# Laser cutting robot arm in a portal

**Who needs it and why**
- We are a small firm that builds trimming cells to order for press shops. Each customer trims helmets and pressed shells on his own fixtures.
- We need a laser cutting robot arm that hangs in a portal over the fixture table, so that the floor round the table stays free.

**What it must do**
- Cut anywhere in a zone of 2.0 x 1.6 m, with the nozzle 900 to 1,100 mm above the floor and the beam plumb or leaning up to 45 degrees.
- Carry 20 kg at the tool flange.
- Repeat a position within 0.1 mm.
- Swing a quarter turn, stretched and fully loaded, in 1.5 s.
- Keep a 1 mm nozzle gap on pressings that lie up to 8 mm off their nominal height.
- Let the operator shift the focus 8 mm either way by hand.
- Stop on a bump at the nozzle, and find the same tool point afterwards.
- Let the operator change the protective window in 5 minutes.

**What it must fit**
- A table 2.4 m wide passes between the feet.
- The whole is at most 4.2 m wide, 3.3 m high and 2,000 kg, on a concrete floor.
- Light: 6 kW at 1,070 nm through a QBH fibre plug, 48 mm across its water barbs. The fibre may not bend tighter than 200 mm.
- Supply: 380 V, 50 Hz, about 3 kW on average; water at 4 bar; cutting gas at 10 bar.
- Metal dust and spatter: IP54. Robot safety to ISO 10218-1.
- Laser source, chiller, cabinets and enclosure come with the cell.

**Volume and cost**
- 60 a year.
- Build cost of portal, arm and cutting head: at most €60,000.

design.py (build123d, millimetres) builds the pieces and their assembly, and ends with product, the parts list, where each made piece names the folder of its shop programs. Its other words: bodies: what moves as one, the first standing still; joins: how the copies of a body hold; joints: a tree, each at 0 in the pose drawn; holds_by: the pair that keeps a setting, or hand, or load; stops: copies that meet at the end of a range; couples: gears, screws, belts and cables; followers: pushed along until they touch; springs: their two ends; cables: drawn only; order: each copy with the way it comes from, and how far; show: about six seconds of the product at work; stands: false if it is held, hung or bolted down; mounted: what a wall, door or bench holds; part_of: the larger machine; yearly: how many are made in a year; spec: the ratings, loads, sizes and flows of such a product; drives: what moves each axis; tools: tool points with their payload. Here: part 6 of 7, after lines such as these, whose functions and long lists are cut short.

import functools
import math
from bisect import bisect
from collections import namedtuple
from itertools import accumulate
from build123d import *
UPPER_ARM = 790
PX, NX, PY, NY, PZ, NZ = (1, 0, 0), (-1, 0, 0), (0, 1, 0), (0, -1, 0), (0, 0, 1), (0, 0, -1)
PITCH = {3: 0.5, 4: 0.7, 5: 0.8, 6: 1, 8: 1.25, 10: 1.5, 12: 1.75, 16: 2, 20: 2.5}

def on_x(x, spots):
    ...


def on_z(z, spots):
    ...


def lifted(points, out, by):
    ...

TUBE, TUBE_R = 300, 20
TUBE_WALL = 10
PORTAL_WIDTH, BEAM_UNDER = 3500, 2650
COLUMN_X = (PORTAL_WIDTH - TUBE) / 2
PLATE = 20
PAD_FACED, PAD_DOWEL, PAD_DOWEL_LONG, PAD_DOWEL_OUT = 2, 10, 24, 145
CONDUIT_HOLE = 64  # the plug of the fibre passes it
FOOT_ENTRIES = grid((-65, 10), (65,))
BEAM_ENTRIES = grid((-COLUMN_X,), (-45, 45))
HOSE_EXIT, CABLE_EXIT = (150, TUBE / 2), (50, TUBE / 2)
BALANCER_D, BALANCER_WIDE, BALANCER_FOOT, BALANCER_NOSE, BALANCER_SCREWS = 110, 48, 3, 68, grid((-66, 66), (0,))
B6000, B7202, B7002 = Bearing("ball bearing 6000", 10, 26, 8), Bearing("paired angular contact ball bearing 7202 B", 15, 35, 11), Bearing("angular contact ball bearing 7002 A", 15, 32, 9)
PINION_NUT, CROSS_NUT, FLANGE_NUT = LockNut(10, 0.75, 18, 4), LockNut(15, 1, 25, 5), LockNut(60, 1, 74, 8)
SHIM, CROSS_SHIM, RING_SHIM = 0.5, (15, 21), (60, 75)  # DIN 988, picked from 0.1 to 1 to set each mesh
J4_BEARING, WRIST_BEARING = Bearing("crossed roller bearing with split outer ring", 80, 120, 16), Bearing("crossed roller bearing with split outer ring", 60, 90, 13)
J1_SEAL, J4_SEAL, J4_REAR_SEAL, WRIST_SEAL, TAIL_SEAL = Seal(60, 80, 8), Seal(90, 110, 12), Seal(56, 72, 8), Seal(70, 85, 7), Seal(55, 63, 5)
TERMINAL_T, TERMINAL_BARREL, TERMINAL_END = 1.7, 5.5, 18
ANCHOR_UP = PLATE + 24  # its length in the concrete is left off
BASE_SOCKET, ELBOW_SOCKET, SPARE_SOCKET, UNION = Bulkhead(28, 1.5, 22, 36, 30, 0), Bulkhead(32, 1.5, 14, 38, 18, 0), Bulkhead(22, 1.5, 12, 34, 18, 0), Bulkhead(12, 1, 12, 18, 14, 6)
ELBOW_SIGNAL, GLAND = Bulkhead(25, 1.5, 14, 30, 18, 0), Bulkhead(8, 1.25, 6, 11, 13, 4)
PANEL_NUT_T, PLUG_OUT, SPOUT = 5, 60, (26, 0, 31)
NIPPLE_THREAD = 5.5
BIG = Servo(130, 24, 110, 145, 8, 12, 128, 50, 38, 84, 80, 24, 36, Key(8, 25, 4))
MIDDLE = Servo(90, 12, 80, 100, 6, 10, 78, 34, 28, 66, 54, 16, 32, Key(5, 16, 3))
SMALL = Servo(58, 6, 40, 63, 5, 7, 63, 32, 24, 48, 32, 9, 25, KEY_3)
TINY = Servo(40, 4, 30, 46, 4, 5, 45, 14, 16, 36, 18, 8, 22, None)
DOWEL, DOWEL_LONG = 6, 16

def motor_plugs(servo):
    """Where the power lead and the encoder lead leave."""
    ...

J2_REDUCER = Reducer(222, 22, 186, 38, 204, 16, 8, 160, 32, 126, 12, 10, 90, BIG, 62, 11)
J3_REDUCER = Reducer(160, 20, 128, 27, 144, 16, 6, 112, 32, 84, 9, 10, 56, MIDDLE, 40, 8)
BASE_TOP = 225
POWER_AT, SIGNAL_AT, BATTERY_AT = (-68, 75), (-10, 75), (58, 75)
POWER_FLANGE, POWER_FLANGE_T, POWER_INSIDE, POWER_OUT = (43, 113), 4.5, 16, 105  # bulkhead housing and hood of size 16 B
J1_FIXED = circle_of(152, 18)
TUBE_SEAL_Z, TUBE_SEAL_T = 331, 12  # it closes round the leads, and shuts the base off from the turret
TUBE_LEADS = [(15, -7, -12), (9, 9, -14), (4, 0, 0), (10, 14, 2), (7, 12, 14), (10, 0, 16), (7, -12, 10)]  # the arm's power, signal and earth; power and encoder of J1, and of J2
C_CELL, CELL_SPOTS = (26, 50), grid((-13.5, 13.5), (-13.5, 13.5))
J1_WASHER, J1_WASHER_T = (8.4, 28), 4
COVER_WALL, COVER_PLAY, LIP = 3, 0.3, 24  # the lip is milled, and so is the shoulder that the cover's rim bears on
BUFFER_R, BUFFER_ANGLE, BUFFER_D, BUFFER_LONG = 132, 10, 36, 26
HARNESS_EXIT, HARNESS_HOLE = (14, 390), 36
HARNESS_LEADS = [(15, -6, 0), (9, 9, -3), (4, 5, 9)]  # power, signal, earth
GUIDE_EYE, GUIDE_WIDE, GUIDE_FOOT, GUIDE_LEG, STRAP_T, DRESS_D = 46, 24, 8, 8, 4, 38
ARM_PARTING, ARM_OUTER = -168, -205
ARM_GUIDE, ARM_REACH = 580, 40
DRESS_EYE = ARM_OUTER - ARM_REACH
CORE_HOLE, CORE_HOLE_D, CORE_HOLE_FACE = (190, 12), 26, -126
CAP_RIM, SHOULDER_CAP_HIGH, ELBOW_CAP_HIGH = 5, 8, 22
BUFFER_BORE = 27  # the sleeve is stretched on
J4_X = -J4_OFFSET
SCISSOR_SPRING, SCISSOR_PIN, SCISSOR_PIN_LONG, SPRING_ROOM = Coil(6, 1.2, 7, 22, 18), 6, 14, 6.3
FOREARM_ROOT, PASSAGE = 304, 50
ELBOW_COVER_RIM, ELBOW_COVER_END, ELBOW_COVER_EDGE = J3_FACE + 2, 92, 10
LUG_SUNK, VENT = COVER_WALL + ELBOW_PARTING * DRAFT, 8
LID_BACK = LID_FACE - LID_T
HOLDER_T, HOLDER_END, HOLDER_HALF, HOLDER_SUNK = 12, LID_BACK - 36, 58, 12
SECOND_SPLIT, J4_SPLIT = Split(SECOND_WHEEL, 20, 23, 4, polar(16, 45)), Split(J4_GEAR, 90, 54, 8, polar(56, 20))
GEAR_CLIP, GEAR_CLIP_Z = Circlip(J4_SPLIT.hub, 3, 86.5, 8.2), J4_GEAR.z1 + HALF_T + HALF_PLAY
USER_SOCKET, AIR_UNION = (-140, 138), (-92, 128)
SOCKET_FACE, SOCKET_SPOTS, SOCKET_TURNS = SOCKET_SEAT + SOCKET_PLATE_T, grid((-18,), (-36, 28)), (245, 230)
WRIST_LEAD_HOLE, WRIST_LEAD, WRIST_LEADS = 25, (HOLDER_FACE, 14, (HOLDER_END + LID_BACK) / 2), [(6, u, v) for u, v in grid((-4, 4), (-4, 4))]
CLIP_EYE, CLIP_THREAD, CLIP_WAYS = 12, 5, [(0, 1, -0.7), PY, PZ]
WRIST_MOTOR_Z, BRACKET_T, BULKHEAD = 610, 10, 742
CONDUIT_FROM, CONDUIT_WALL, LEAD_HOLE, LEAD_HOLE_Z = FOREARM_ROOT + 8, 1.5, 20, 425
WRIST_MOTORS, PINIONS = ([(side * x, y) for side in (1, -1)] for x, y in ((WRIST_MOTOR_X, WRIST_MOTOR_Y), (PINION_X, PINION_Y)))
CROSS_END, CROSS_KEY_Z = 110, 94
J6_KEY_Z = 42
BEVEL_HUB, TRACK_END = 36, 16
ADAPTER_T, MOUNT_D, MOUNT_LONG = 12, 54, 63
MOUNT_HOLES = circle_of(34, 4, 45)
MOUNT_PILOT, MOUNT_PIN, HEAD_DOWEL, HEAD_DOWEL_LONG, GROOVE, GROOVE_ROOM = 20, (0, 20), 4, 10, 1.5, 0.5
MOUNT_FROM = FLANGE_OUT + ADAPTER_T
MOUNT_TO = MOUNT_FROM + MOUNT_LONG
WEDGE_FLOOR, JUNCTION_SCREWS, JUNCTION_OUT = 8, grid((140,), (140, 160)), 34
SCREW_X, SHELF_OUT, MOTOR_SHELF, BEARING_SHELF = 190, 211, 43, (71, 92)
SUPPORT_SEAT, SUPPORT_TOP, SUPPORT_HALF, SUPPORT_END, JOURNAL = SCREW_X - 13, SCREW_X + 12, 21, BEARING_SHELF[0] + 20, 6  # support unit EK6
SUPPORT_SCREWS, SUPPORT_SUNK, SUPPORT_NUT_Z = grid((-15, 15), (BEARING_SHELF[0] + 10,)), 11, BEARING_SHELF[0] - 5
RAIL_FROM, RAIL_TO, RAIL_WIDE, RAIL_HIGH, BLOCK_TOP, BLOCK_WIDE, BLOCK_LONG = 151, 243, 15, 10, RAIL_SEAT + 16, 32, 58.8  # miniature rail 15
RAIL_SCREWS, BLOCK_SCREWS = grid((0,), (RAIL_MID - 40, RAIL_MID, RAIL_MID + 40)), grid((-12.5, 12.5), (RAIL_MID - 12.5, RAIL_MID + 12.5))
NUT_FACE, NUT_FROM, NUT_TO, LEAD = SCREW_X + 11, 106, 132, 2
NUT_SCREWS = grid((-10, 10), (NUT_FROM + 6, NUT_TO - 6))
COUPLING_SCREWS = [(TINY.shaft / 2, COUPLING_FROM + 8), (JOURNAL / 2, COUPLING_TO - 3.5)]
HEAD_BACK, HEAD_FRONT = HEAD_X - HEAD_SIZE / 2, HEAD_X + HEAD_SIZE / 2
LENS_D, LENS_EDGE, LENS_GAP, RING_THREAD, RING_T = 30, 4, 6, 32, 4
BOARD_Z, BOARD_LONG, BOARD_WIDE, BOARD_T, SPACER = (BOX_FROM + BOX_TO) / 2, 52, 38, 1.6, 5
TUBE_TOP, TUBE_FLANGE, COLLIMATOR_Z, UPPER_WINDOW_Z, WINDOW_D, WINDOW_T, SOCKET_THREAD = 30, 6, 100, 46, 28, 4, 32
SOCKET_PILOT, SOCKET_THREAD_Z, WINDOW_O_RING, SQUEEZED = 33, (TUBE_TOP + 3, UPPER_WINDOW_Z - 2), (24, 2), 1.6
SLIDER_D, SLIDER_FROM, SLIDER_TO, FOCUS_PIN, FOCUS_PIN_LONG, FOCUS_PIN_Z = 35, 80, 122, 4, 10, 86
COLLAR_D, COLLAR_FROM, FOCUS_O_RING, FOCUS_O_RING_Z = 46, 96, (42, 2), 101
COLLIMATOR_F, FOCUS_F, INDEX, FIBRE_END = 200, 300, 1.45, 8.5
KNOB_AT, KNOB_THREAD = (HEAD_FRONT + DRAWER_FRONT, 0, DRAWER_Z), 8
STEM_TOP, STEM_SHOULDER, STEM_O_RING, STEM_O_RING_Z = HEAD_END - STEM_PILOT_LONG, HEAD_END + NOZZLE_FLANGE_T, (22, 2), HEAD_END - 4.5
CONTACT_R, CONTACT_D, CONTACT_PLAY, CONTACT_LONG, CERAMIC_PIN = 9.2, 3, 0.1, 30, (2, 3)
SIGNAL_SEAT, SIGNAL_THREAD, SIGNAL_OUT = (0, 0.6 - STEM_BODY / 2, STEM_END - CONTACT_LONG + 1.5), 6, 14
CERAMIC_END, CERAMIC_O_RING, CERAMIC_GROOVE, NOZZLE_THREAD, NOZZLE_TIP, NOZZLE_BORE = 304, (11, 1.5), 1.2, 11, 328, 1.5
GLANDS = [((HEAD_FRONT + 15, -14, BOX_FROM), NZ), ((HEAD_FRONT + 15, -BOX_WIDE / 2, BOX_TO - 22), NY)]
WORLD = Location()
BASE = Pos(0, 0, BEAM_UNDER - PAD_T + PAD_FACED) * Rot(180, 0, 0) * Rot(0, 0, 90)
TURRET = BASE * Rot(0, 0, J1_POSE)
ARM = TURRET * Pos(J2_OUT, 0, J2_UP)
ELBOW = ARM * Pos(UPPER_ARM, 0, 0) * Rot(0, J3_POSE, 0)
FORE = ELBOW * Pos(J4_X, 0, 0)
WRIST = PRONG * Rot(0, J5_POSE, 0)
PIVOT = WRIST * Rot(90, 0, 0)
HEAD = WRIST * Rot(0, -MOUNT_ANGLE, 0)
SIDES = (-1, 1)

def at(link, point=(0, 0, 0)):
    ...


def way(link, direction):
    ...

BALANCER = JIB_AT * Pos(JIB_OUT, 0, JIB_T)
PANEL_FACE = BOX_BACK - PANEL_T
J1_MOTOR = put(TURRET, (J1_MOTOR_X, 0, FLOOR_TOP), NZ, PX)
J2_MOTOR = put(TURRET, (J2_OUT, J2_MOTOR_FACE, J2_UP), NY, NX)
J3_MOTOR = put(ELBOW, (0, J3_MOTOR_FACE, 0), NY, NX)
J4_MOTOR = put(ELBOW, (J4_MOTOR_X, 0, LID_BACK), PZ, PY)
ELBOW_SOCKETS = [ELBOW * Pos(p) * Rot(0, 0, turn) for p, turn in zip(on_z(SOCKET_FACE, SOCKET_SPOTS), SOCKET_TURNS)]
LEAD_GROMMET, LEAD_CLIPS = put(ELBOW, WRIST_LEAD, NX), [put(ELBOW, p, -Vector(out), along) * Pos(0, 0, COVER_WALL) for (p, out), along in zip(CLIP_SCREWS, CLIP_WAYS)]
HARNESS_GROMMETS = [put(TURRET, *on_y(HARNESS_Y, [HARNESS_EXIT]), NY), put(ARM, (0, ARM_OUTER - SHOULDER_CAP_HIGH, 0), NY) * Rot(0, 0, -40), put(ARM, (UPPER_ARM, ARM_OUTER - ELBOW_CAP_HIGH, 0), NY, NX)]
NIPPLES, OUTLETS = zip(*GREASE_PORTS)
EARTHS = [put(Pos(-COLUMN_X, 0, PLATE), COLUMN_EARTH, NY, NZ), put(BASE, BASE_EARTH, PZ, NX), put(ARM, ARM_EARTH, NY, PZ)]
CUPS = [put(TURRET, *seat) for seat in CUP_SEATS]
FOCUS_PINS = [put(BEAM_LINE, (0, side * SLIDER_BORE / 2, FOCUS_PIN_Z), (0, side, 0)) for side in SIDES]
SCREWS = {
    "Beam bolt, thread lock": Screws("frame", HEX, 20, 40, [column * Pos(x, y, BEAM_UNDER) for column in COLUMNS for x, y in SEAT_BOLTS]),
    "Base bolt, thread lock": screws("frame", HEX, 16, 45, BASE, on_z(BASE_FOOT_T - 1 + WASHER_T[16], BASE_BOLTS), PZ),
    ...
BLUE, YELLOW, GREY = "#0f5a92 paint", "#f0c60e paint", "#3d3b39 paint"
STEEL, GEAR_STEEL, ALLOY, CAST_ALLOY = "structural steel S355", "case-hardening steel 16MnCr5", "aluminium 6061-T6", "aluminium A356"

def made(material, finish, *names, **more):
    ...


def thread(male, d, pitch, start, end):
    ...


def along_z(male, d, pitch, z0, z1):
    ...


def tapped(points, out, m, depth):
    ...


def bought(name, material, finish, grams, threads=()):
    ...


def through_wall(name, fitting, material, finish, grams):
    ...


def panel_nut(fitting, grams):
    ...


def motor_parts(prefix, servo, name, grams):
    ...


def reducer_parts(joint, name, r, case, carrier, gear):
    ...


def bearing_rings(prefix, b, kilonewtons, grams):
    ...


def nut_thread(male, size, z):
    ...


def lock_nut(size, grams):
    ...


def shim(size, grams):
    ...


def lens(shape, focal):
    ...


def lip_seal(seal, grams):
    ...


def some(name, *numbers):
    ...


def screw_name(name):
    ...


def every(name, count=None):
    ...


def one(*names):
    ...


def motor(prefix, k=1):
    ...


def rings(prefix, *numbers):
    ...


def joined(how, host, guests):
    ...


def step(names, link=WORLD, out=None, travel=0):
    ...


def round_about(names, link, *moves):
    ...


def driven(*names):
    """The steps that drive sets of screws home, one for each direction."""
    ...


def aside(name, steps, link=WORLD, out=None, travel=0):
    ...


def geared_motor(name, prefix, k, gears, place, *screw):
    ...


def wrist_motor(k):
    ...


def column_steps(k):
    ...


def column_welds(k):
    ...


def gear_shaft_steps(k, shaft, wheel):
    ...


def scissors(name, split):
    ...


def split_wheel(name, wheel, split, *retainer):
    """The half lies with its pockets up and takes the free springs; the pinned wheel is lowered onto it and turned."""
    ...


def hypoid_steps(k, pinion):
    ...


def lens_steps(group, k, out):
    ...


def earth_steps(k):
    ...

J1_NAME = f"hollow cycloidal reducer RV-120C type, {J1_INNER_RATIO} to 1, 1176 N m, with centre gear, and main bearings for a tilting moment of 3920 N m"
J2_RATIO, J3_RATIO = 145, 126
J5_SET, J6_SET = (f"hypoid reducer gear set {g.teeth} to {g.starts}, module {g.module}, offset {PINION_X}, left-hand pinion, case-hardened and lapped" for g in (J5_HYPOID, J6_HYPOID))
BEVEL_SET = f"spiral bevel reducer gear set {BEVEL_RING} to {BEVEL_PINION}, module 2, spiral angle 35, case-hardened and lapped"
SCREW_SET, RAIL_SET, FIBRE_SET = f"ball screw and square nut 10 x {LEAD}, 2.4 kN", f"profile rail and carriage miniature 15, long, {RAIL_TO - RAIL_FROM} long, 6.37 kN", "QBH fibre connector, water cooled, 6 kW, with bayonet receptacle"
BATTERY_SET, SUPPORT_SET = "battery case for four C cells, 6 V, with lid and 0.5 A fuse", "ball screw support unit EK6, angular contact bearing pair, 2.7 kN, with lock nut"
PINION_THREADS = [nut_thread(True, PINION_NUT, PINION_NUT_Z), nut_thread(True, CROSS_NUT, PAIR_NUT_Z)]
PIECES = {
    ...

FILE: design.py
    **made("mild steel S235", "zinc steel", "Socket plate"), **made("mild steel S235", "blackened steel", "Pinion retainer"), **made(ALLOY, YELLOW, "Lead holder"),
    **made("stainless steel 304", "stainless steel", "Focus spring"), **made("aluminium 5052-H32", "aluminium", "Slide guard"),
    **made("alloy steel 42CrMo4", "steel", "Cross spacer"), **made("mild steel S235", YELLOW, "Crush cup"), **made(ALLOY, "aluminium", "Turret guide"), **made(STEEL, BLUE, "Jib"),
    **motor_parts("Main", BIG, "AC servomotor 130 frame, 2.5 kW, 200 V, 12 N m, 32 N m peak, 4500 rpm, with 24 V brake 16 N m, absolute encoder and shaft seal, IP67", 12500),
    **motor_parts("Elbow", MIDDLE, "AC servomotor 90 frame, 1 kW, 200 V, 4 N m, 11 N m peak, 5000 rpm, with 24 V brake 5 N m, absolute encoder and shaft seal, IP67", 4600),
    **motor_parts("Wrist", SMALL, "AC servomotor 58 frame, keyed shaft 9 x 25, 400 W, 200 V, 1.27 N m, 3.8 N m peak, 6000 rpm, with 24 V brake 1.3 N m, absolute encoder and shaft seal, IP67", 1700),
    **motor_parts("Height", TINY, "AC servomotor 40 frame, 50 W, 200 V, 0.16 N m, 0.48 N m peak, 6000 rpm, with 24 V brake 0.3 N m, absolute encoder and shaft seal, IP67", 500),
    "J1 reducer case": bought(J1_NAME, "steel", "blackened steel", 8600), "J1 centre gear": bought(J1_NAME, "steel", "steel", 2400),
    "J1 reducer carrier": bought(J1_NAME, "steel", "steel", 10900, tapped(on_z(BASE_TOP, J1_FIXED), NZ, 8, 18)),
    **reducer_parts("J2", f"cycloidal reducer RV-125N type, {J2_RATIO} to 1, 1225 N m, with input gear and main bearings", J2_REDUCER, 4400, 9500, 500),
    **reducer_parts("J3", f"cycloidal reducer RV-42N type, {J3_RATIO} to 1, 412 N m, with input gear and main bearings", J3_REDUCER, 2100, 4200, 250),
    "J5 hypoid pinion": bought(J5_SET, "steel", "steel", 195, PINION_THREADS), "J5 hypoid ring": bought(J5_SET, "steel", "steel", 430),
    "J6 hypoid pinion": bought(J6_SET, "steel", "steel", 215, PINION_THREADS), "J6 hypoid ring": bought(J6_SET, "steel", "steel", 240),
    "Bevel pinion": bought(BEVEL_SET, "steel", "steel", 175, [nut_thread(True, CROSS_NUT, CROSS_END)]),
    "Bevel ring": bought(BEVEL_SET, "steel", "steel", 560, [t for out in (PY, NY) for t in tapped([(0, out[1] * BEVEL_HUB, J6_KEY_Z)], out, 5, 7)]),
    **bearing_rings("Gear", B6000, 4.55, 19), **bearing_rings("Pinion", B7202, 8.8, 45), **bearing_rings("Cross", B7002, 6.1, 30),
    "Pinion nut": lock_nut(PINION_NUT, 5), "Cross nut": lock_nut(CROSS_NUT, 11), "Pair nut": lock_nut(CROSS_NUT, 11), "Flange nut": lock_nut(FLANGE_NUT, 90), "Pinion shim": shim(CROSS_SHIM, 0.7), "Cross shim": shim(CROSS_SHIM, 0.7), "Ring shim": shim(RING_SHIM, 6),
    **bearing_rings("J4", J4_BEARING, 42.1, 700), **bearing_rings("Wrist", WRIST_BEARING, 24.3, 300),
    "J1 seal": lip_seal(J1_SEAL, 38), "J4 seal": lip_seal(J4_SEAL, 80), "J4 rear seal": lip_seal(J4_REAR_SEAL, 30), "Wrist seal": lip_seal(WRIST_SEAL, 30), "Tail seal": lip_seal(TAIL_SEAL, 5),
    "Output washer": {"bought": "ISO7089 M10"}, "Earth washer": {"bought": "ISO7089 M6"}, "Earth terminal": bought("bare ring terminal 6 mm2, M6", "copper, tinned", "tin", 2.1), "Pinion washer": bought("wide steel washer 4.3 x 12 x 1", "steel", "zinc steel", 0.8),
    "J1 pinion washer": bought(f"hardened wide washer {J1_WASHER[0]} x {J1_WASHER[1]} x {J1_WASHER_T}", "steel", "blackened steel", 17.6),
    "Portal grommet": bought(f"slit open grommet for a {CONDUIT_HOLE} mm hole in a {TUBE_WALL} mm wall", "rubber", "black rubber", 15),
    **{name: bought(f"slit sealing grommet for leads of {leads} mm, for a {HARNESS_HOLE} mm hole in a {COVER_WALL} mm wall, IP65", "rubber", "black rubber", 9) for name, leads in (("Harness grommet", "15, 9 and 4"), ("Elbow cap grommet", "15 and 9"))},
    "Tube grommet": bought(f"slit sealing insert for {len(TUBE_LEADS)} leads of 4 to 15 mm, for a 54 mm tube, IP65", "rubber", "black rubber", 26),
    "Hood grommet": bought(f"slit EPDM sponge cable entry for leads of 15, 9 and 4 mm, grooved for a {COVER_WALL} mm wall, IP54", "foam", "black rubber", 7),
    **{f"{name} seal": bought(f"self-adhesive closed-cell EPDM sponge strip, cut to lengths, {length} m", "foam", "black rubber", grams) for name, length, grams in (("Hood", 0.35, 7), ("Shoulder", 0.6, 10), ("Elbow", 1.5, 20))},
    "Breather": bought(f"push-in membrane vent for an {VENT} mm hole, IP66", "TPE", "black rubber", 1),
    "Hose bush": bought(f"slit trumpet bush for a {DRESS_D} mm conduit, for a {GUIDE_EYE} mm clamp {GUIDE_WIDE} wide", "rubber", "black rubber", 48),
    "Hose balancer": bought("spring balancer with mounting foot, 1 to 2 kg, 1.6 m of cord, with hose sling", "aluminium", "dark grey paint", 700),
    "Lead clip": bought("screw-on cable clip for a 6 mm lead, with M4 insert", "PA6", "black plastic", 2, tapped([(0, 0, 0)], NZ, 4, CLIP_THREAD)),
    "Core plug": bought(f"push-in blanking plug for a {CORE_HOLE_D} mm hole", "rubber", "black rubber", 6),
    "Wrist lead grommet": bought(f"slit sealing grommet for four 6 mm leads, for a {WRIST_LEAD_HOLE} mm hole in a {HOLDER_T} mm wall, IP65", "rubber", "black rubber", 8),
    "Conduit grommet": bought(f"slit sealing grommet for two 6 mm leads, for a {LEAD_HOLE} mm hole in a {CONDUIT_WALL} mm wall, IP65", "rubber", "black rubber", 2),
    **{f"{name} O-ring": {"bought": f"ORING {bore}x{cord}"} for name, (bore, cord) in (("Focus", FOCUS_O_RING), ("Window", WINDOW_O_RING), ("Stem", STEM_O_RING), ("Ceramic", CERAMIC_O_RING))},
    "Dowel": {"bought": f"ISO2338 {DOWEL}x{DOWEL_LONG}"}, "Pad dowel": {"bought": f"ISO2338 {PAD_DOWEL}x{PAD_DOWEL_LONG}"}, "Focus pin": {"bought": f"ISO2338 {FOCUS_PIN}x{FOCUS_PIN_LONG}"},
    "Head dowel": {"bought": f"ISO2338 {HEAD_DOWEL}x{HEAD_DOWEL_LONG}"},
    "Key": bought("round-ended key 4 x 4 x 10", "steel", "steel", 1.1), "Long key": bought("round-ended key 4 x 4 x 20", "steel", "steel", 2.4), "Small key": bought("round-ended key 3 x 3 x 10", "steel", "steel", 0.65),
    "Cross key": bought("round-ended key 5 x 5 x 28", "steel", "steel", 5.3),
    "Scissor pin": bought(f"slotted spring pin ISO 8752 {SCISSOR_PIN} x {SCISSOR_PIN_LONG}", "spring steel", "blackened steel", 2),
    "Gear circlip": {**bought(f"shaft circlip DIN 471 {GEAR_CLIP.shaft} x {GEAR_CLIP.thick}", "spring steel", "blackened steel", 44), "flexible": True},
    "Anchor": {**bought("bonded anchor rod M16, 8.8, set in the floor", "steel", "blackened steel", 70, [along_z(True, 16, 2, ANCHOR_UP, 0)]), "hosted": True},
    "Anchor washer": {"bought": "ISO7089 M16"}, "Anchor nut": {"bought": "ISO4032 M16", "finish": "blackened steel"}, "Base washer": {"bought": "ISO7089 M16"},
    "Power socket": bought("rectangular motor connector size 16 B, 40 poles and earth, 500 V 16 A a pole, keyed, IP65, with hood and cable gland", "aluminium", "dark grey paint", 620),
    "Signal socket": through_wall("circular signal connector M28, 40 poles, 60 V 3 A, keyed, with plug and cable clamp", BASE_SOCKET, "aluminium", "dark grey paint", 170),
    "Battery case": bought(BATTERY_SET, "ABS", "black plastic", 80), "Battery lid": bought(BATTERY_SET, "ABS", "black plastic", 16), "Cell": bought("alkaline cell C (LR14) 1.5 V", "steel", "steel", 66),
    "Elbow socket": through_wall("circular bulkhead connector M32, 24 poles, 500 V 13 A, keyed, IP67, with angled plug and cable clamp", ELBOW_SOCKET, "aluminium", "black plastic", 120),
    "Elbow signal socket": through_wall("circular bulkhead connector M25, 37 poles, 60 V 3 A, keyed, IP67, with angled plug and cable clamp", ELBOW_SIGNAL, "aluminium", "black plastic", 75),
    "User socket": through_wall("circular bulkhead connector M22, 24 poles, with dust cap", SPARE_SOCKET, "PA6", "white plastic", 25),
    "Air union": through_wall("bulkhead push-in union M12, 6 mm tube", UNION, "brass", "nickel", 28),  # spare, as the user socket is; its hose from the base is left off
    "Gland": through_wall("screened cable gland M8 x 1.25 for 3 to 5 mm, IP68", GLAND, "brass", "nickel", 6),
    "Socket nut": panel_nut(BASE_SOCKET, 11), "Elbow socket nut": panel_nut(ELBOW_SOCKET, 13), "Elbow signal nut": panel_nut(ELBOW_SIGNAL, 10), "User socket nut": panel_nut(SPARE_SOCKET, 9), "Air union nut": panel_nut(UNION, 5),
    "Stop buffer": bought(f"polyurethane sleeve {BUFFER_BORE} x {BUFFER_D} x {BUFFER_LONG - 1}", "polyurethane rubber", "black rubber", 12),
    "Grease nipple": bought("grease nipple DIN71412 A M6, taper thread", "steel", "zinc steel", 3, [along_z(True, 6, 1, 0, -NIPPLE_THREAD)]),
    "Collision mount": bought("magnetic collision mount 54 x 63 with 20 mm pilots, dowel holes and 24 V trip switch", "aluminium", "aluminium", 480, tapped(on_z(MOUNT_FROM, MOUNT_HOLES), NZ, 5, 10) + tapped(on_z(MOUNT_TO, MOUNT_HOLES), PZ, 5, 10)),
    "Junction": bought("cable junction box with conduit entry, IP65, 250 V 6 A", "PA6", "black plastic", 70),
    "Rail": bought(RAIL_SET, "steel", "steel", 97), "Rail carriage": bought(RAIL_SET, "steel", "steel", 92, tapped(on_x(BLOCK_TOP, BLOCK_SCREWS), PX, 3, 4)),
    "Ball screw": bought(SCREW_SET, "steel", "steel", 43, [along_z(True, JOURNAL, 0.75, SUPPORT_NUT_Z, BEARING_SHELF[0])]), "Ball nut": bought(SCREW_SET, "steel", "steel", 105, tapped(on_x(NUT_FACE, NUT_SCREWS), PX, 4, 8)),
    "Support block": bought(SUPPORT_SET, "steel", "blackened steel", 125), "Support spindle": bought(SUPPORT_SET, "steel", "steel", 18, [along_z(False, JOURNAL, 0.75, SUPPORT_NUT_Z, BEARING_SHELF[0])]),
    "Coupling": bought("beam coupling 19 x 25, bores 8 and 6", "aluminium", "aluminium", 16, [thread(False, 3, PITCH[3], (9.5, 0, z), (r, 0, z)) for r, z in COUPLING_SCREWS]),
    "Collimator meniscus": lens("meniscus", COLLIMATOR_F), "Collimator lens": lens("biconvex", COLLIMATOR_F), "Focus meniscus": lens("meniscus", FOCUS_F), "Focus lens": lens("biconvex", FOCUS_F),
    "Lens ring": bought("lens retaining ring M32 x 1", "aluminium", "black anodised aluminium", 3, [along_z(True, RING_THREAD, 1, 0, RING_T)]),
    "Protective window": bought("fused silica protective window 28 x 4, coated for 1070 nm", "glass", "clear", 5), "Window seal": bought("spring-energised face seal 23 x 30 x 3, 3.5 high when free, 20 bar", "PTFE", "white plastic", 1),
    "Fibre socket": bought(FIBRE_SET, "stainless steel 304", "stainless steel", 260, [along_z(True, SOCKET_THREAD, 1, SOCKET_THREAD_Z[0] - 0.5, SOCKET_THREAD_Z[1] - 3)]), "Fibre plug": bought(FIBRE_SET, "stainless steel 304", "stainless steel", 220),
    "Ceramic insulator": bought("ceramic nozzle holder 22 x 14, with locating pin, and a steel insert M11 x 0.75 wired to its signal pin", "ceramic", "white ceramic", 10, [along_z(False, NOZZLE_THREAD, 0.75, CERAMIC_END - 2.5, CERAMIC_END - 8)]),
    "Sensor contact": bought(f"sprung contact pin in a PEEK sleeve, {CONTACT_LONG} long, for a {CONTACT_D} mm hole", "brass", "gold", 1.2),
    "Sensor socket": bought("triaxial socket M6 with plug", "brass", "nickel", 6, [along_z(True, 6, 1, 0, -SIGNAL_THREAD)]),
    "Drawer knob": bought("knurled thumb screw M4 x 8, with collar, head 16 x 9.5, thread lock", "stainless steel 303", "stainless steel", 8.4, [along_z(True, 4, PITCH[4], 0, -KNOB_THREAD)]),
    "Hose fitting": bought("push-in fitting M5, 6 mm tube, 10 bar", "brass", "nickel", 6, [along_z(True, 5, 0.8, 0, -4)]),
    "Board spacer": bought("aluminium spacer 3.2 x 6 x 5", "aluminium", "aluminium", 0.3),
    **{name: {"bought": f"{s.standard} M{s.m}x{s.length}", "finish": "blackened steel"} for name, s in SCREWS.items()},
}

OUTPUT_WASHERS = every("Output washer", J2_REDUCER.out_count + J3_REDUCER.out_count)
BODIES = {
    "frame": one("Beam"),
    "turret": [*one("Turret", "J1 reducer case", "Cable tube", "Tube grommet", "J2 reducer case", "J1 hood", "Hood grommet", "Hood seal", "Shoulder cover", "Shoulder seal", "Turret guide", "Hose bush", "Guide strap"),
               "Stop pin-2", "Stop buffer-2", *every("Crush cup", 2), *every("Grease nipple", 2), *motor("Main", 1), *motor("Main", 2)],
    "J1 centre gear": one("J1 centre gear"), "J1 rotor": one("Main motor rotor", "J1 pinion", "J1 pinion washer"), "J2 rotor": ["Main motor rotor-2", "J2 input gear-1"],
    "upper arm": [*one("Upper arm", "J2 reducer carrier", "J3 reducer carrier", "Shoulder cap", "Elbow cap", "Stop pin", "Stop buffer", "Core plug", "Harness grommet", "Elbow cap grommet", "Hose guide"), "Hose bush-2", "Guide strap-2",
                  *OUTPUT_WASHERS, "Earth terminal-3", "Earth washer-3"],
    "elbow": [*one("Elbow", "J3 reducer case", "Gear lid", "J4 bearing outer", "J4 retainer", "J4 seal", "J4 rear seal", "Elbow cover", "User socket", "User socket nut", "Air union", "Air union nut"), *motor("Elbow"), *motor("Wrist", 1),
              *every("Dowel", 2), *every("Gear bearing outer", 4), *some("Grease nipple", 3, 4), *every("Breather", 2), *every("Lead clip", 3),
              *one("Elbow socket", "Elbow signal socket", "Elbow socket nut", "Elbow signal nut", "Wrist lead grommet", "Lead holder", "Socket plate", "Elbow seal")],
    "J3 rotor": one("Elbow motor rotor", "J3 input gear"), **{f"J{k + 3} rotor": [f"{name}-{k}" for name in ("Wrist motor rotor", "Motor pinion", "Pinion washer")] for k in (1, 2, 3)},
    "J4 first shaft": [*one("First pinion shaft", "J4 wheel", "Key"), *some("Gear bearing inner", 1, 2)],
    "J4 second shaft": [*one("Second pinion shaft", "Second wheel", "Second wheel half"), "Key-2", *some("Gear bearing inner", 3, 4), *scissors("pin", SECOND_SPLIT), *scissors("spring", SECOND_SPLIT)],
    "forearm": [*one("Forearm", "J4 gear", "J4 shaft", "J4 bearing inner", "Forearm cover", "Conduit", "Motor bracket", "Pinion housing", "Wrist bearing outer", "Wrist retainer", "Wrist seal"), *motor("Wrist", 2), *motor("Wrist", 3),
                *every("Pinion bearing outer", 4), *some("Gear bearing outer", 5, 6), *every("Conduit grommet", 2), *some("Dowel", 4, 5, 6, 7), *one("Pinion retainer", "J4 gear half", "Gear circlip"),
                *scissors("pin", J4_SPLIT), *scissors("spring", J4_SPLIT)],
    **{f"J{k + 4} pinion shaft": [f"J{k + 4} hypoid pinion-1", *(f"{name}-{k}" for name in ("Wrist wheel", "Pinion nut", "Pair nut", "Pinion shim", "Small key")), f"Gear bearing inner-{k + 4}", *some("Pinion bearing inner", 2 * k - 1, 2 * k)] for k in (1, 2)},
    "wrist": [*one("Wrist body", "J5 hub", "J5 hypoid ring", "Ring shim", "Wrist bearing inner", "Tail seal"), "Wrist bearing outer-2", "Wrist retainer-2", "Wrist seal-2", *every("Cross bearing outer", 2)],
    "cross shaft": [*one("Bevel pinion", "J6 hypoid ring", "Cross key", "Cross spacer", "Cross nut"), *every("Cross shim", 2), *every("Cross bearing inner", 2)],
    "flange": [*one("Flange", "Flange nut", "Bevel ring", "Adapter", "Collision mount", "Wedge", "Junction", "Slide body", "Slide stop", "Rail", "Support block"), "Wrist bearing inner-2", "Long key-1", "Dowel-3", *motor("Height"),
               *every("Slide guard", 2), *some("Head dowel", 1, 2, 5, 6)],
    "height screw": one("Ball screw", "Support spindle", "Coupling", "Height motor rotor"),
    "head": [*one("Head carrier", "Rail carriage", "Ball nut", "Head body", "Collimator tube", "Lens cell", "Window seal", "Window drawer", "Drawer knob", "Fibre socket", "Fibre plug", "Sensor board", "Sensor box"),
             *one("Focus meniscus", "Focus lens", "Focus spring", "Focus O-ring", "Window O-ring", "Nozzle stem", "Stem O-ring", "Sensor contact", "Sensor socket", "Ceramic O-ring", "Ceramic insulator", "Ceramic nut", "Nozzle"),
             "Lens spacer-2", "Lens ring-2", *every("Protective window", 2), *every("Gland", 2), *every("Hose fitting", 3), *every("Board spacer", 4), *some("Head dowel", 3, 4)],
    "focus ring": one("Focus ring"), "collimator": [*one("Collimator cell", "Collimator meniscus", "Collimator lens", "Lens spacer", "Lens ring"), *every("Focus pin", 2)],
}

JOINS = [
    *column_welds(1), *column_welds(2),  # MAG fillets
    *joined("weld", "Beam-1", [*every("Beam plate", 2), "Pad-1", *every("Rib", 12), *every("Pad rib", 4), *every("Duct", 2), *every("End cap", 2), "Jib-1"]), *joined("weld", "Pad-1", every("Pad rib", 4)),
    *([*one(guest, host), "glue"] for guest, host in [("Conduit", "Forearm"), ("Hood grommet", "Turret"), ("Hood seal", "J1 hood"), ("Shoulder seal", "Shoulder cover"), ("Elbow seal", "Elbow cover")]),
    ["Stop pin-1", "Upper arm-1", "press"], ["Stop pin-2", "Turret-1", "press"], *joined("press", "Elbow-1", every("Breather", 2)),
    *([guest, host, "press"] for guest, host in [
        one("Cable tube", "Turret"), one("J1 seal", "J1 reducer carrier"), one("J4 seal", "J4 retainer"), one("J4 rear seal", "Gear lid"), one("J4 wheel", "First pinion shaft"),
        one("Second wheel", "Second pinion shaft"), ("Wrist bearing inner-2", "Flange-1"), ("Dowel-3", "Flange-1"), one("Core plug", "Upper arm"), *zip(every("Stop buffer", 2), every("Stop pin", 2)), *zip(every("Wrist seal", 2), every("Wrist retainer", 2))]),
    *([guest, host, "press"] for guest, host in [one("Tube grommet", "Cable tube"), one("Harness grommet", "Shoulder cap"), one("Elbow cap grommet", "Elbow cap"), one("Wrist lead grommet", "Lead holder")]),
    *joined("press", "Pad-1", every("Pad dowel", 2)), *joined("press", "Elbow-1", every("Dowel", 2) + some("Gear bearing outer", 2, 4)), *joined("press", "Forearm-1", some("Dowel", 4, 5)),
    *joined("glue", "First pinion shaft-1", some("Gear bearing inner", 1, 2)), *joined("glue", "Second pinion shaft-1", some("Gear bearing inner", 3, 4)),  # anaerobic retaining compound
    *joined("press", "Pinion housing-1", some("Dowel", 6, 7)), ["Tail seal-1", "Wrist body-1", "press"], *joined("press", "J5 hub-1", every("Cross bearing outer", 2)),
    *joined("press", "Second wheel-1", scissors("pin", SECOND_SPLIT)), *joined("press", "J4 gear-1", scissors("pin", J4_SPLIT)),
    *joined("press", "Collision mount-1", some("Head dowel", 5, 6)), *joined("press", "Wedge-1", every("Head dowel", 2)), *joined("press", "Head carrier-1", some("Head dowel", 3, 4)),
    *joined("press", "Collimator cell-1", every("Focus pin", 2)), ["Window seal-1", "Window drawer-1", "press"], ["Sensor contact-1", "Nozzle stem-1", "glue"],  # epoxy
]

WRIST_STEPS = [
    step("Wrist body-1"), step("Tail seal-1", WRIST, PZ, 75),
    *aside("flange", [step("Flange-1"), *aside("J6 retainer", [step("Wrist retainer-2"), step("Wrist seal-2", WRIST, PZ, 10)], WRIST, NZ, 90), step(rings("Wrist", 2), WRIST, NZ, 80), step("Flange nut-1", WRIST, NZ, 65),
                      step("Long key-1", WRIST, PX, 10), step("Bevel ring-1", WRIST, NZ, 65), *driven("Bevel screw")], WRIST, PZ, 80), *driven("J6 retainer screw", "Wrist plug"),
]
FOREARM_STEPS = [
    step("Forearm-1"), step("Conduit-1", FORE, NZ, 360), *(round_about(f"Conduit grommet-{k}", FORE, (side * 20, 0, 0), (0, 0, -140)) for k, side in zip((1, 2), SIDES)),
    step(some("Dowel", 4, 5), FORE, NY, 30), step(rings("Wrist", 1), FORE, PY, 30),
    *aside("J5 retainer", [step("Wrist retainer-1"), step("Wrist seal-1", FORE, PY, 10)], FORE, PY, 20), *driven("J5 retainer screw"),
    *aside("J5 hub", [step("J5 hub-1"), step(rings("Cross", 1), PIVOT, NZ, 10), step("Cross spacer-1", PIVOT, PZ, 20), step(rings("Cross", 2), PIVOT, PZ, 10), step("Cross shim-1", PIVOT, NZ, 5), step("Bevel pinion-1", PIVOT, NZ, 65),
                      step("Cross shim-2", PIVOT, PZ, 42), step("Cross key-1", PIVOT, PX, 6)], FORE, PY, 70),
    *aside("wrist", WRIST_STEPS, FORE, PY, 40), step("Ring shim-1", FORE, NY, 40), step("J5 hypoid ring-1", FORE, NY, 42), *driven("J5 hub screw"),
    *aside("wrist drive", [step("Pinion housing-1"), step(some("Dowel", 6, 7), FORE, NZ, 12), *hypoid_steps(1, "J5 hypoid pinion-1"), *hypoid_steps(2, "J6 hypoid pinion-1"), step("Pinion retainer-1", FORE, PZ, 45),
                           *driven("Pinion retainer screw"), step("Motor bracket-1", FORE, NZ, 12), *driven("Bracket screw"), *wrist_motor(2), *wrist_motor(3), *driven("Wrist motor screw")], FORE, NY, 100), *driven("Housing screw"),
    step("J6 hypoid ring-1", FORE, NY, 42), step("Cross nut-1", FORE, NY, 8), step("Forearm cover-1", FORE, NY, 30), *driven("Side cover screw", "Forearm plug"),
]
ELBOW_STEPS = [
    step("Elbow-1"), step(rings("Gear", 2, 4), FORE, NZ, 70), step(rings("J4", 1), FORE, PZ, 20), *aside("J4 retainer", [step("J4 retainer-1"), step("J4 seal-1", FORE, PZ, 15)], FORE, PZ, 10), *driven("J4 retainer screw"), step("J4 shaft-1", FORE, PZ, 135),
    split_wheel("split gear", "J4 gear", J4_SPLIT, {"put": one("Gear circlip"), "in_place": "opened"}), step("@split gear", FORE, NZ, 100), *aside("forearm", FOREARM_STEPS, FORE, PZ, 10), *driven("Forearm screw"),
    *aside("second shaft", [split_wheel("split wheel", "Second wheel", SECOND_SPLIT), *gear_shaft_steps(2, "Second pinion shaft-1", "@split wheel")], FORE, NZ, 70),
    *aside("first shaft", gear_shaft_steps(1, "First pinion shaft-1", "J4 wheel-1"), FORE, NZ, 75), step(rings("Gear", 1, 3), FORE, NZ, 10), step(every("Dowel", 2), FORE, NZ, 12),
    *aside("lid", [step("Gear lid-1"), step("J4 rear seal-1", FORE, NZ, 10)], FORE, NZ, 20), *driven("Lid screw"),
    *wrist_motor(1), *driven("J4 motor screw"),
    step(one("J3 reducer case", "J3 reducer carrier"), ELBOW, NY, 40), *driven("J3 case screw"),
    geared_motor("J3 motor", "Elbow", 1, one("J3 input gear"), J3_MOTOR, "J3 input screw"), step("@J3 motor", ELBOW, PY, 75), *driven("J3 motor screw", "Elbow plug"), step(some("Grease nipple", 3, 4), ELBOW, PY, 10),
    *aside("socket plate", [step("Socket plate-1"), step(one("Elbow socket", "Elbow signal socket"), ELBOW, PZ, 16), step(one("Elbow socket nut", "Elbow signal nut"), ELBOW, NZ, 12)], ELBOW, PZ, 30), *driven("Socket plate screw"),
    *aside("lead holder", [step("Lead holder-1"), step("Wrist lead grommet-1", ELBOW, NX, 20)], ELBOW, NZ, 10), *driven("Holder screw", "Lifting hole screw"), step(every("Breather", 2), ELBOW, NY, 12),
    *aside("elbow cover", [step("Elbow cover-1"), step(one("User socket", "Air union"), ELBOW, PY, 15), step(one("User socket nut", "Air union nut"), ELBOW, NY, 200),
                           step(every("Lead clip", 3), ELBOW, NY, 200), *driven("Clip screw"), step("Elbow seal-1", ELBOW, NY, 185)], ELBOW, PY, 210), *driven("Elbow cover screw"),
]

ARM_STEPS = [
    step("Turret-1"), step("Cable tube-1", TURRET, NZ, 60), step(one("J1 reducer case", "J1 reducer carrier", "J1 centre gear"), TURRET, NZ, 110), *driven("J1 rim screw"), step("J1 seal-1", TURRET, NZ, 20),
    step("Stop pin-2", TURRET, NZ, 45), step("Stop buffer-2", TURRET, NZ, 30), *aside("base", [step("Base-1"), step("Stop blade-1", BASE, PZ, 10), *driven("Blade screw")], BASE, NZ, 70), *driven("J1 carrier screw"),
    *aside("panel", [step("Connector panel-1"), step(one("Power socket", "Signal socket"), BASE, NX, 25), step("Socket nut-1", BASE, PX, 25), step("Battery case-1", BASE, NX, 55), step(every("Cell", 4), BASE, NX, 55), step("Battery lid-1", BASE, NX, 5),
                     *driven("Battery screw", "Power socket screw")], BASE, NX, 55), *driven("Panel screw"),
    geared_motor("J1 motor", "Main", 1, one("J1 pinion", "J1 pinion washer"), J1_MOTOR, "J1 pinion screw"), step("@J1 motor", TURRET, PZ, 55), *driven("J1 motor screw"),
    step(one("J2 reducer case", "J2 reducer carrier"), TURRET, NY, 75), *driven("J2 case screw"),
    geared_motor("J2 motor", "Main", 2, one("J2 input gear"), J2_MOTOR, "J2 input screw"), step("@J2 motor", TURRET, PY, 170), *driven("J2 motor screw"),
    *(step(f"Grease nipple-{k}", NIPPLES[k - 1], PZ, 10) for k in (1, 2)), *(step(f"Crush cup-{k}", CUPS[k - 1], PZ, 10) for k in (1, 2)), *driven("Cup screw"),
    step("Tube grommet-1", TURRET, PZ, 25), step("Turret guide-1", TURRET, NY, 10), *driven("Turret guide screw", "Turret plug"),
    *aside("upper arm", [step("Upper arm-1"), step("Stop pin-1", ARM, PY, 45), step("Stop buffer-1", ARM, PY, 30), step("Core plug-1", ARM, PY, 15), step("Hose guide-1", ARM, NY, 10), *earth_steps(3), *driven("Arm guide screw", "Arm plug", "Arm earth screw")], ARM, NY, 30),
    step(OUTPUT_WASHERS, ARM, NY, 80), *driven("J2 output screw"),
    *aside("elbow", ELBOW_STEPS, ARM, PY, 12), *driven("J3 output screw"), step(one("Shoulder cap", "Elbow cap"), ARM, NY, 15), *driven("Cap screw"),
    step(one("Harness grommet", "Elbow cap grommet"), TURRET, NY, 12), step("Hood grommet-1", TURRET, PZ, 10), *aside("hood", [step("J1 hood-1"), step("Hood seal-1", TURRET, PX, 15)], TURRET, NX, 230), *driven("Hood screw"),
    *aside("shoulder cover", [step("Shoulder cover-1"), step("Shoulder seal-1", TURRET, NY, 65)], TURRET, PY, 200), *driven("Shoulder cover screw"),
]
SLIDE_STEPS = [
    step("Slide body-1"), *aside("ball screw", [step(one("Ball screw", "Ball nut")), step(one("Support block", "Support spindle"), HEAD, NZ, 35)], HEAD, PX, 40), *driven("Support screw"), step("Coupling-1", HEAD, NZ, 35),
    step([*motor("Height"), "Height motor rotor-1"], HEAD, NZ, 25), *driven("Height motor screw", "Coupling screw"), step("Rail-1", HEAD, PX, 50), *driven("Rail screw"), step("Rail carriage-1", HEAD, PZ, 100),
    step("Slide stop-1", HEAD, PX, 20), *driven("Stop screw"),
]
HEAD_STEPS = [
    step("Head body-1"), *aside("lens cell", [step("Lens cell-1"), *lens_steps("Focus", 2, NZ)], HEAD, NZ, 75), *driven("Centring screw"),
    step("Focus spring-1", HEAD, NZ, 40),
    *aside("collimator", [step("Collimator tube-1"), *aside("collimator cell", [step("Collimator cell-1"), *lens_steps("Collimator", 1, PZ)], HEAD, PZ, 48), step("Focus O-ring-1", HEAD, NZ, 8),
                          *(step(f"Focus pin-{k}", FOCUS_PINS[k - 1], PZ, 12) for k in (1, 2)), step("Focus ring-1", HEAD, NZ, 84),
                          step("Protective window-1", HEAD, NZ, 24), step("Window O-ring-1", HEAD, NZ, 20), step(one("Fibre socket", "Fibre plug"), HEAD, NZ, 18)], HEAD, NZ, 10), *driven("Collimator screw"),
    *aside("drawer", [step("Window drawer-1"), step("Drawer knob-1", HEAD, PX, 10), step("Protective window-2", HEAD, PZ, 10), step("Window seal-1", HEAD, PZ, 6)], HEAD, PX, 50), *driven("Drawer screw"),
    *aside("nozzle stem", [step("Nozzle stem-1"), step("Stem O-ring-1", HEAD, NZ, 8), step("Sensor contact-1", HEAD, PZ, 32), step("Sensor socket-1", HEAD, NY, 12)], HEAD, PZ, 12), *driven("Nozzle flange screw"),
    step("Ceramic O-ring-1", HEAD, PZ, 5), step("Ceramic insulator-1", HEAD, PZ, 5), step("Ceramic nut-1", HEAD, PZ, 25), step("Nozzle-1", HEAD, PZ, 10),
    step("Hose fitting-1", HEAD, NY, 8), step(some("Hose fitting", 2, 3), HEAD, PY, 8), step(every("Board spacer", 4), HEAD, PX, 5), step("Sensor board-1", HEAD, PX, 5), *driven("Board screw"),
]
ORDER = [
    *aside("left column", [*column_steps(1), step(some("Portal grommet", 1, 2), WORLD, NY, 20)]), *aside("right column", column_steps(2), WORLD, PZ, 100),
    step(every("Anchor", 8), WORLD, PZ, 160), step(every("Anchor washer", 8), WORLD, PZ, 30), step(every("Anchor nut", 8), WORLD, PZ, 30),
    *aside("beam", [step("Beam-1"), step([*every("Beam plate", 2), "Pad-1"], WORLD, NZ, 30), step([*every("Rib", 12), *every("Pad rib", 4)], WORLD, PZ, 320), step(every("Duct", 2), WORLD, NY, 30),
                    step("End cap-1", WORLD, NX, 20), step("End cap-2", WORLD, PX, 20), step(some("Portal grommet", 3, 4), WORLD, NZ, 40), step(some("Portal grommet", 5, 6), WORLD, PY, 20),
                    step(every("Pad dowel", 2), WORLD, NZ, 15), step("Jib-1", WORLD, PY, 20), step("Hose balancer-1", WORLD, PX, 10), *driven("Balancer screw")], WORLD, PZ, 100), *driven("Beam bolt"),
    *aside("arm", ARM_STEPS, WORLD, NZ, 100),
    *(round_about(some(name, k, k + 2), BASE, (0, 0, 50), (0, side * 200, 0)) for name in ("Base washer", screw_name("Base bolt")) for k, side in zip((1, 2), SIDES)), *earth_steps(1), *earth_steps(2), *driven("Earth screw"),
    step("Dowel-3", WRIST, PZ, 12),
    *aside("mount", [step("Collision mount-1"), step("Head dowel-5", WRIST, NZ, 8), step("Head dowel-6", WRIST, PZ, 8), step("Adapter-1", WRIST, NZ, 10), *driven("Mount rear screw")], WRIST, PZ, 15), *driven("Flange screw"),
    *aside("wedge", [step("Wedge-1"), step(every("Head dowel", 2), HEAD, PX, 8)], WRIST, PZ, 10), *driven("Mount front screw"),
    step("Junction-1", HEAD, NY, 10), *driven("Junction screw"), *aside("slide", SLIDE_STEPS, HEAD, PX, 10), *driven("Slide screw"),
    step("Head carrier-1", HEAD, PX, 30), *driven("Nut screw", "Carriage screw"), step(some("Head dowel", 3, 4), HEAD, PX, 8), *aside("head", HEAD_STEPS, HEAD, PX, 20), *driven("Head screw"),
    *aside("sensor box", [step("Sensor box-1"), *(step(f"Gland-{k}", HEAD, out, 10) for k, (_, out) in enumerate(GLANDS, 1))], HEAD, PX, 30), *driven("Box screw"),
    step("Slide guard-1", HEAD, NY, 5), step("Slide guard-2", HEAD, PY, 5), *driven("Guard screw"),
    step(every("Hose bush", 2), TURRET, NY, 55), step(every("Guide strap", 2), TURRET, NY, 10), *driven("Turret strap screw", "Arm strap screw"), step("Hand hole cover-1", WORLD, NX, 10), step("Hand hole cover-2", WORLD, PX, 10), *driven("Hand hole screw"),
]

# Supply rails. The arm cabinet, the process cabinet, the laser source and the chiller stand apart and are left out.
#   Motor rail: 380 V three-phase mains, transformer, two-channel stop contactors, six-axis amplifier; 200 V, 25 A peak on J1 and J2 (2.5 mm2, two poles a phase), 12 A on J3 (1.5 mm2), 8 A on J4 to J6 (0.75 mm2).
#     Arm power cable, power socket, then one lead to the power plug of each motor; J3 to J6 by the power harness and the elbow's power socket.
#   Brake rail: 24 V, 6 A from the cabinet's brake output, two cores in each motor lead; the stop buttons drop it together with the contactors.
#   Encoder rail: 5 V, 2 A and serial data from the amplifier; arm signal cable, signal socket, one lead to each encoder. Four C cells give 6 V to the same socket to keep the counts.
#   Head rail: process cabinet, a second pair of stop contactors, dress conduit, junction; 200 V, 2 A to the height motor from its own driver, which has a two-channel safe torque off input,
#     24 V for its brake through the same contactors, 5 V for its encoder; 12 V, 0.1 A to the sensor board, whose frequency output the height control reads.
#   Stop chain: 24 V, two channels, through the stop buttons, the door switch, the pendant's enabling switch and the collision switch to a safety relay in the arm cabinet. It drops both pairs of contactors,
#     so that all seven drives lose their power and their brakes close; it opens the laser source's two-channel interlock, which cuts the pump supply and the light, and shuts the gas valve. It is reset by hand.
#   Earth: a 6 mm2 lead to the column's stud; from the power plug to the studs on base and upper arm; the earth core of each motor lead to its frame, and so to turret, elbow, forearm and head.
#   The cell's light-tight fence and door interlock, which keep people from the arm and the light, are left out
#   Light: 6 kW fibre; the contacts of its QBH plug and the chiller's flow switch lie in the source's interlock too. Water: chiller, head body, QBH plug, chiller. Gas: valve block, head body, nozzle, 10 bar.
# The harnesses are drawn in from the elbow with bare crimp contacts, which then click into the sockets of the base.
# The dress conduit is of two halves that clip together, so that the fibre is laid in with its plug on.
LINKS = {"frame": WORLD, "base": BASE, "turret": TURRET, "upper arm": ARM, "elbow": ELBOW, "forearm": FORE, "flange": HEAD, "head": HEAD}


def run(link, *points, by=(0, 0, 0)):
    """Points on a link, each with a direction if one follows it in a pair."""
    pairs = [p if len(p) == 2 else (p, None) for p in points]
    return [("frame" if link == "base" else link, Vector(at(LINKS[link], Vector(p) + Vector(by))), out and Vector(way(LINKS[link], out))) for p, out in pairs]


def cable(d, finish, *runs):
    """Between two stations on one link, a sharp turn is rounded to an arc."""
    stations = [station for points in runs for station in points]
    through = []
    for k, (body, point, heading) in enumerate(stations):
        before, after = point - stations[max(k - 1, 0)][1], stations[min(k + 1, len(stations) - 1)][1] - point
        heading = (heading or sum((leg.normalized() / leg.length for leg in (before, after) if leg.length), Vector())).normalized()
        if k and through[-1][0] == body and (turn := heading.get_angle(last := through[-1][2])) > 60:
            pull = before.length / math.cos(math.radians(turn / 4)) ** 2
            through.append((body, point - before / 2 + (last - heading) * (pull / 8), (before * 6 - (last + heading) * pull).normalized()))
        through.append((body, point, heading))
    return {"d": d, "finish": finish, "through": [[body, [round(c, 1) for c in point], [round(c, 3) for c in heading]] for body, point, heading in through]}


def plug(link, place, servo, k):
    """The end of a lead in a motor's power plug (0) or encoder plug (1)."""
    return [(link, Vector(at(place, motor_plugs(servo)[k])), Vector(way(place, NX)))]


def up_the_column(k, y):
    x, z = -COLUMN_X + FOOT_ENTRIES[k][0], PLATE + FOOT_ENTRIES[k][1]
    return run("frame", ((x, -TUBE / 2, z), (0, 1, 0.2)), ((x, y, z + 220), PZ), ((-COLUMN_X, y, BEAM_UNDER - 300), PZ), ((-COLUMN_X, y, BEAM_UNDER), PZ), ((150 - COLUMN_X, y, BEAM_UNDER + TUBE / 2), PX))


def terminal(link, k):
    """The end of a lead in an earth terminal."""
    return [(link, Vector(at(EARTHS[k], (TERMINAL_END, 0, TERMINAL_BARREL / 2))), Vector(way(EARTHS[k], NX)))]


def arm_cable(d, socket, out, by):
    exit_x, exit_z = CABLE_EXIT[0], BEAM_UNDER + CABLE_EXIT[1]
    feed = run("frame", (-1600, -400, 32), (-1645, -290, 42), by=by) + [(body, point + Vector(by), heading) for body, point, heading in up_the_column(0, BEAM_ENTRIES[0][1])]
    return cable(d, "light grey plastic" if d > 15 else "black rubber", feed, run("frame", ((exit_x - 200, -45, exit_z), PX), ((exit_x, TUBE / 2, exit_z), PY), ((exit_x - 10, 330, exit_z), PY), by=(-by[0], 0, 0)),
                 run("base", ((PANEL_FACE - out - 125, socket[0], -50), PZ), ((PANEL_FACE - out, *socket), PX)))


POWER_REAR, SIGNAL_REAR = (PANEL_FACE + POWER_INSIDE, *POWER_AT), (PANEL_FACE + BASE_SOCKET.inside, *SIGNAL_AT)


def through_j1(socket, k):
    _, x, y = TUBE_LEADS[k]
    return run("base", (socket, PX), (-120, (socket[1] + y) / 2, 84), ((x, y, 185), PZ)) + run("turret", ((x, y, TUBE_SEAL_Z), PZ))


def through_grommet(n, k, out=PZ):
    """Lead k of the harness in the grommet of the hood (n = 0), the shoulder cap (1) or the elbow cap (2)."""
    place = HARNESS_GROMMETS[n]
    return [("upper arm" if n else "turret", Vector(at(place, (*HARNESS_LEADS[k][1:], -COVER_WALL / 2))), Vector(way(place, out)))]


HARNESS_PLANE = ARM_OUTER - SHOULDER_CAP_HIGH - 52


def into_the_arm(k, socket):
    """It crosses the upper arm's plane where J2 never brings the arm, and lies low over the shoulder cap, inside the dress conduit."""
    _, u, v = HARNESS_LEADS[k]
    return (through_j1(socket, k) + through_grommet(0, k) + run("turret", ((38, -170, 370), (0.25, -1, 0)), by=(u, 0, v))
            + run("turret", *(((x, HARNESS_PLANE + y, z), (0.6, y / 16, 0.8)) for x, y, z in ((86, 0, 438), (118, 0, 482), (141, 16, 513))), by=(0.8 * u, 0.6 * v, -0.6 * u)) + through_grommet(1, k, NZ))


def socket_end(k, by):
    return (*SOCKET_SPOTS[k], SOCKET_FACE + by)


def harness_loop(side):
    """From the elbow cap round to the underside of the elbow. It crosses the upper arm's plane in the sector that J3's range leaves out."""
    return run("elbow", (-12, -320, 52), (-40, -345, 165), (-66, -285, 262), (-72, -185, 292), ((-54, -105, 286), (0.3, 1, -0.15)), by=(side, 0, 0))


def harness(k, socket):
    d, u, _ = HARNESS_LEADS[k]
    inside = run("upper arm", ((52, -157, -10), (1, 0, -0.2)), ((150, -166, -26), PX), ((660, ARM_PARTING - 4, 0), PX), ((UPPER_ARM - 50, -176, 0), PX), by=(-u, 0, -1.2 * u))
    return cable(d, "black rubber", into_the_arm(k, socket), inside, through_grommet(2, k), harness_loop(-u), [("elbow", Vector(at(ELBOW_SOCKETS[k], SPOUT)), Vector(way(ELBOW_SOCKETS[k], NX)))])


def from_elbow_socket(k, *points):
    return run("elbow", (socket_end(k, -ELBOW_SOCKET.inside), NZ), *points)


def wrist_lead(k, n):
    """To the power plug (k = 0) or encoder plug (1) of the J5 motor (n = 0) or the J6 motor (1)."""
    side, u, v = 1 - 2 * n, 4 - 8 * n, 8 * k - 4
    (x, y), z, (out, _, along) = WRIST_MOTORS[n], WRIST_MOTOR_Z, motor_plugs(SMALL)[k]
    behind = [((side * 50, -34, 440), (-side * 0.15, -1, 0.3)), ((x, y - out + 1, 496), PZ)] if k == 0 else [((side * 52, -26, 446), (-side * 0.15, -1, 0.5)), ((side * 35, -77, 467), (-side * 0.3, -1, 0.2))]
    start = [(-20, -16, 180), (-34, 34, 158), (-84, 48, 158)] if k == 0 else [(-24, 42, 184), (-78, 60, 160)]
    return cable(6, "black rubber", from_elbow_socket(k, *lifted(start, PZ, u)), run("elbow", (lifted([WRIST_LEAD], PX, HOLDER_T + 4)[0], NX), (WRIST_LEAD, NX), by=(0, v, u)),
                 run("elbow", ((J4_X + 36, 14, 122), (-0.3, 0, -1)), by=(-u, v, 0)), run("elbow", ((J4_X + 2, 12, 86), NX), by=(0, v, u)), run("elbow", ((J4_X - 28, 6, 124), (0.3, 0, 1)), ((J4_X, 0, LID_BACK + 10), PZ), by=(u, v, 0)),
                 run("forearm", ((u, v, LEAD_HOLE_Z - 21), PZ), ((side * PASSAGE / 2, v, LEAD_HOLE_Z), (side, 0, 0)), *behind, ((x, y - out + 3.5, z + along - SMALL.frame / (8 + 2 * k)), PZ)))


def user_lead():
    """Its loop between the signal socket and the first clip is long enough for the cover to come right off and be held aside."""
    loop = from_elbow_socket(1, ((-12, 4, 100), NZ), ((-9, -26, 68), NY), ((-6, -56, 105), PZ), ((-6, -22, 144), PY))
    clips = [("elbow", Vector(at(clip, (0, 0, CLIP_EYE))), Vector(way(clip, PX))) for clip in LEAD_CLIPS]
    return cable(6, "black rubber", loop, clips, run("elbow", ((-40, 76, 184), NX), (-80, 64, 166), ((-116, 54, 146), (-1, 0, -0.4)), ((USER_SOCKET[0], ELBOW_COVER_END - SPARE_SOCKET.inside, USER_SOCKET[1]), PY)))


DRESS_END = ((ARM_GUIDE + GUIDE_WIDE, DRESS_EYE, 0), PX)
JUNCTION_Y, JUNCTION_TOP = -MOUNT_D / 2 - JUNCTION_OUT / 2, 100
CORD_TOP, SLING = (tuple(at(BALANCER, (0, -down, BALANCER_WIDE / 2))) for down in (BALANCER_NOSE, BALANCER_NOSE + 52))
J1_BIGHT = [((105, 665, 2810), PY), *((p, PX) for by in (-20, 20) for p in lifted([SLING], PX, by)), ((430, 660, 2810), (-0.1, -1, 0)), ((340, 380, 2670), (-0.25, -0.65, -0.7))]  # the length that J1 winds up


def dress(by):
    """The free loop from the last guide to the head. It is long enough for the stretched arm with the wrist turned away."""
    eye = Vector(0, by[1], by[2]) * 0.5
    return (run("upper arm", DRESS_END, by=eye) + run("upper arm", ((720, -225, 115), PZ), ((625, -260, 250), (-0.75, -0.6, 0.3)), ((465, -480, 385), (-0.35, -0.65, 0.7)), by=by)
            + run("forearm", ((-120, -550, 590), (0.1, 0.35, 0.85)), by=by))


def from_junction(x, *points):
    return run("flange", ((x, JUNCTION_Y, JUNCTION_TOP), NZ), *points)


EARTH_WIRE = "#9cc020 plastic"
SENSOR_PLUGS = [(HEAD_FRONT + 14, -8, BOARD_Z + z) for z in (-20, 20)]


def through_gland(k):
    point, out = GLANDS[k]
    return [(lifted([point], out, by)[0], tuple(-c for c in out)) for by in (GLAND.out, -GLAND.inside)]


CABLES = [
    cable(4, EARTH_WIRE, run("frame", ((-1530, -420, PLATE + 4), PY), ((-1530, -205, PLATE + 4), PY)), terminal("frame", 0)),
    cable(4, EARTH_WIRE, run("base", ((PANEL_FACE - POWER_OUT, POWER_AT[0], POWER_AT[1] + 15), NX), ((PANEL_FACE - POWER_OUT - 22, POWER_AT[0], 125), PZ)), terminal("frame", 1)),
    cable(4, EARTH_WIRE, into_the_arm(2, POWER_REAR), run("upper arm", (5, -165, 32), (-24, -148, 39)), terminal("upper arm", 2)),
    arm_cable(24, POWER_AT, POWER_OUT, (-7, 0, 0)), arm_cable(12, SIGNAL_AT, PLUG_OUT, (13, 0, 0)),
    cable(4, "black rubber", run("base", ((PANEL_FACE + C_CELL[1], *BATTERY_AT), PX), (-155, 28, 70), ((-185, SIGNAL_AT[0], 62), NX), ((SIGNAL_REAR[0], SIGNAL_AT[0], 68), NX))),
    cable(10, "black rubber", through_j1(POWER_REAR, 3), run("turret", ((20, 0, 465), PZ)), plug("turret", J1_MOTOR, BIG, 0)),
    cable(7, "black rubber", through_j1(SIGNAL_REAR, 4), run("turret", ((14, 16, 500), PZ)), plug("turret", J1_MOTOR, BIG, 1)),
    cable(10, "black rubber", through_j1(POWER_REAR, 5), run("turret", (0, 45, 430), (5, 110, 500)), plug("turret", J2_MOTOR, BIG, 0)),
    cable(7, "black rubber", through_j1(SIGNAL_REAR, 6), run("turret", (-14, 50, 420), (0, 150, 490)), plug("turret", J2_MOTOR, BIG, 1)),
    harness(0, POWER_REAR), harness(1, SIGNAL_REAR),
    cable(36, "grey fabric", run("upper arm", ((UPPER_ARM, ARM_OUTER - ELBOW_CAP_HIGH - 4, 0), NY)), harness_loop(0)),
    cable(7, "black rubber", from_elbow_socket(0, (-14, -22, 150), (-46, 37, 88), (-85, 39, 51)), plug("elbow", J3_MOTOR, MIDDLE, 0)),
    cable(6, "black rubber", from_elbow_socket(1, (-8, 44, 170), (-22, 70, 90), (-72, 73, 49)), plug("elbow", J3_MOTOR, MIDDLE, 1)),
    cable(6, "black rubber", from_elbow_socket(0, (-40, -21, 144), (-32, 42, 118), (-50, 60, 104)), plug("elbow", J4_MOTOR, SMALL, 0)),
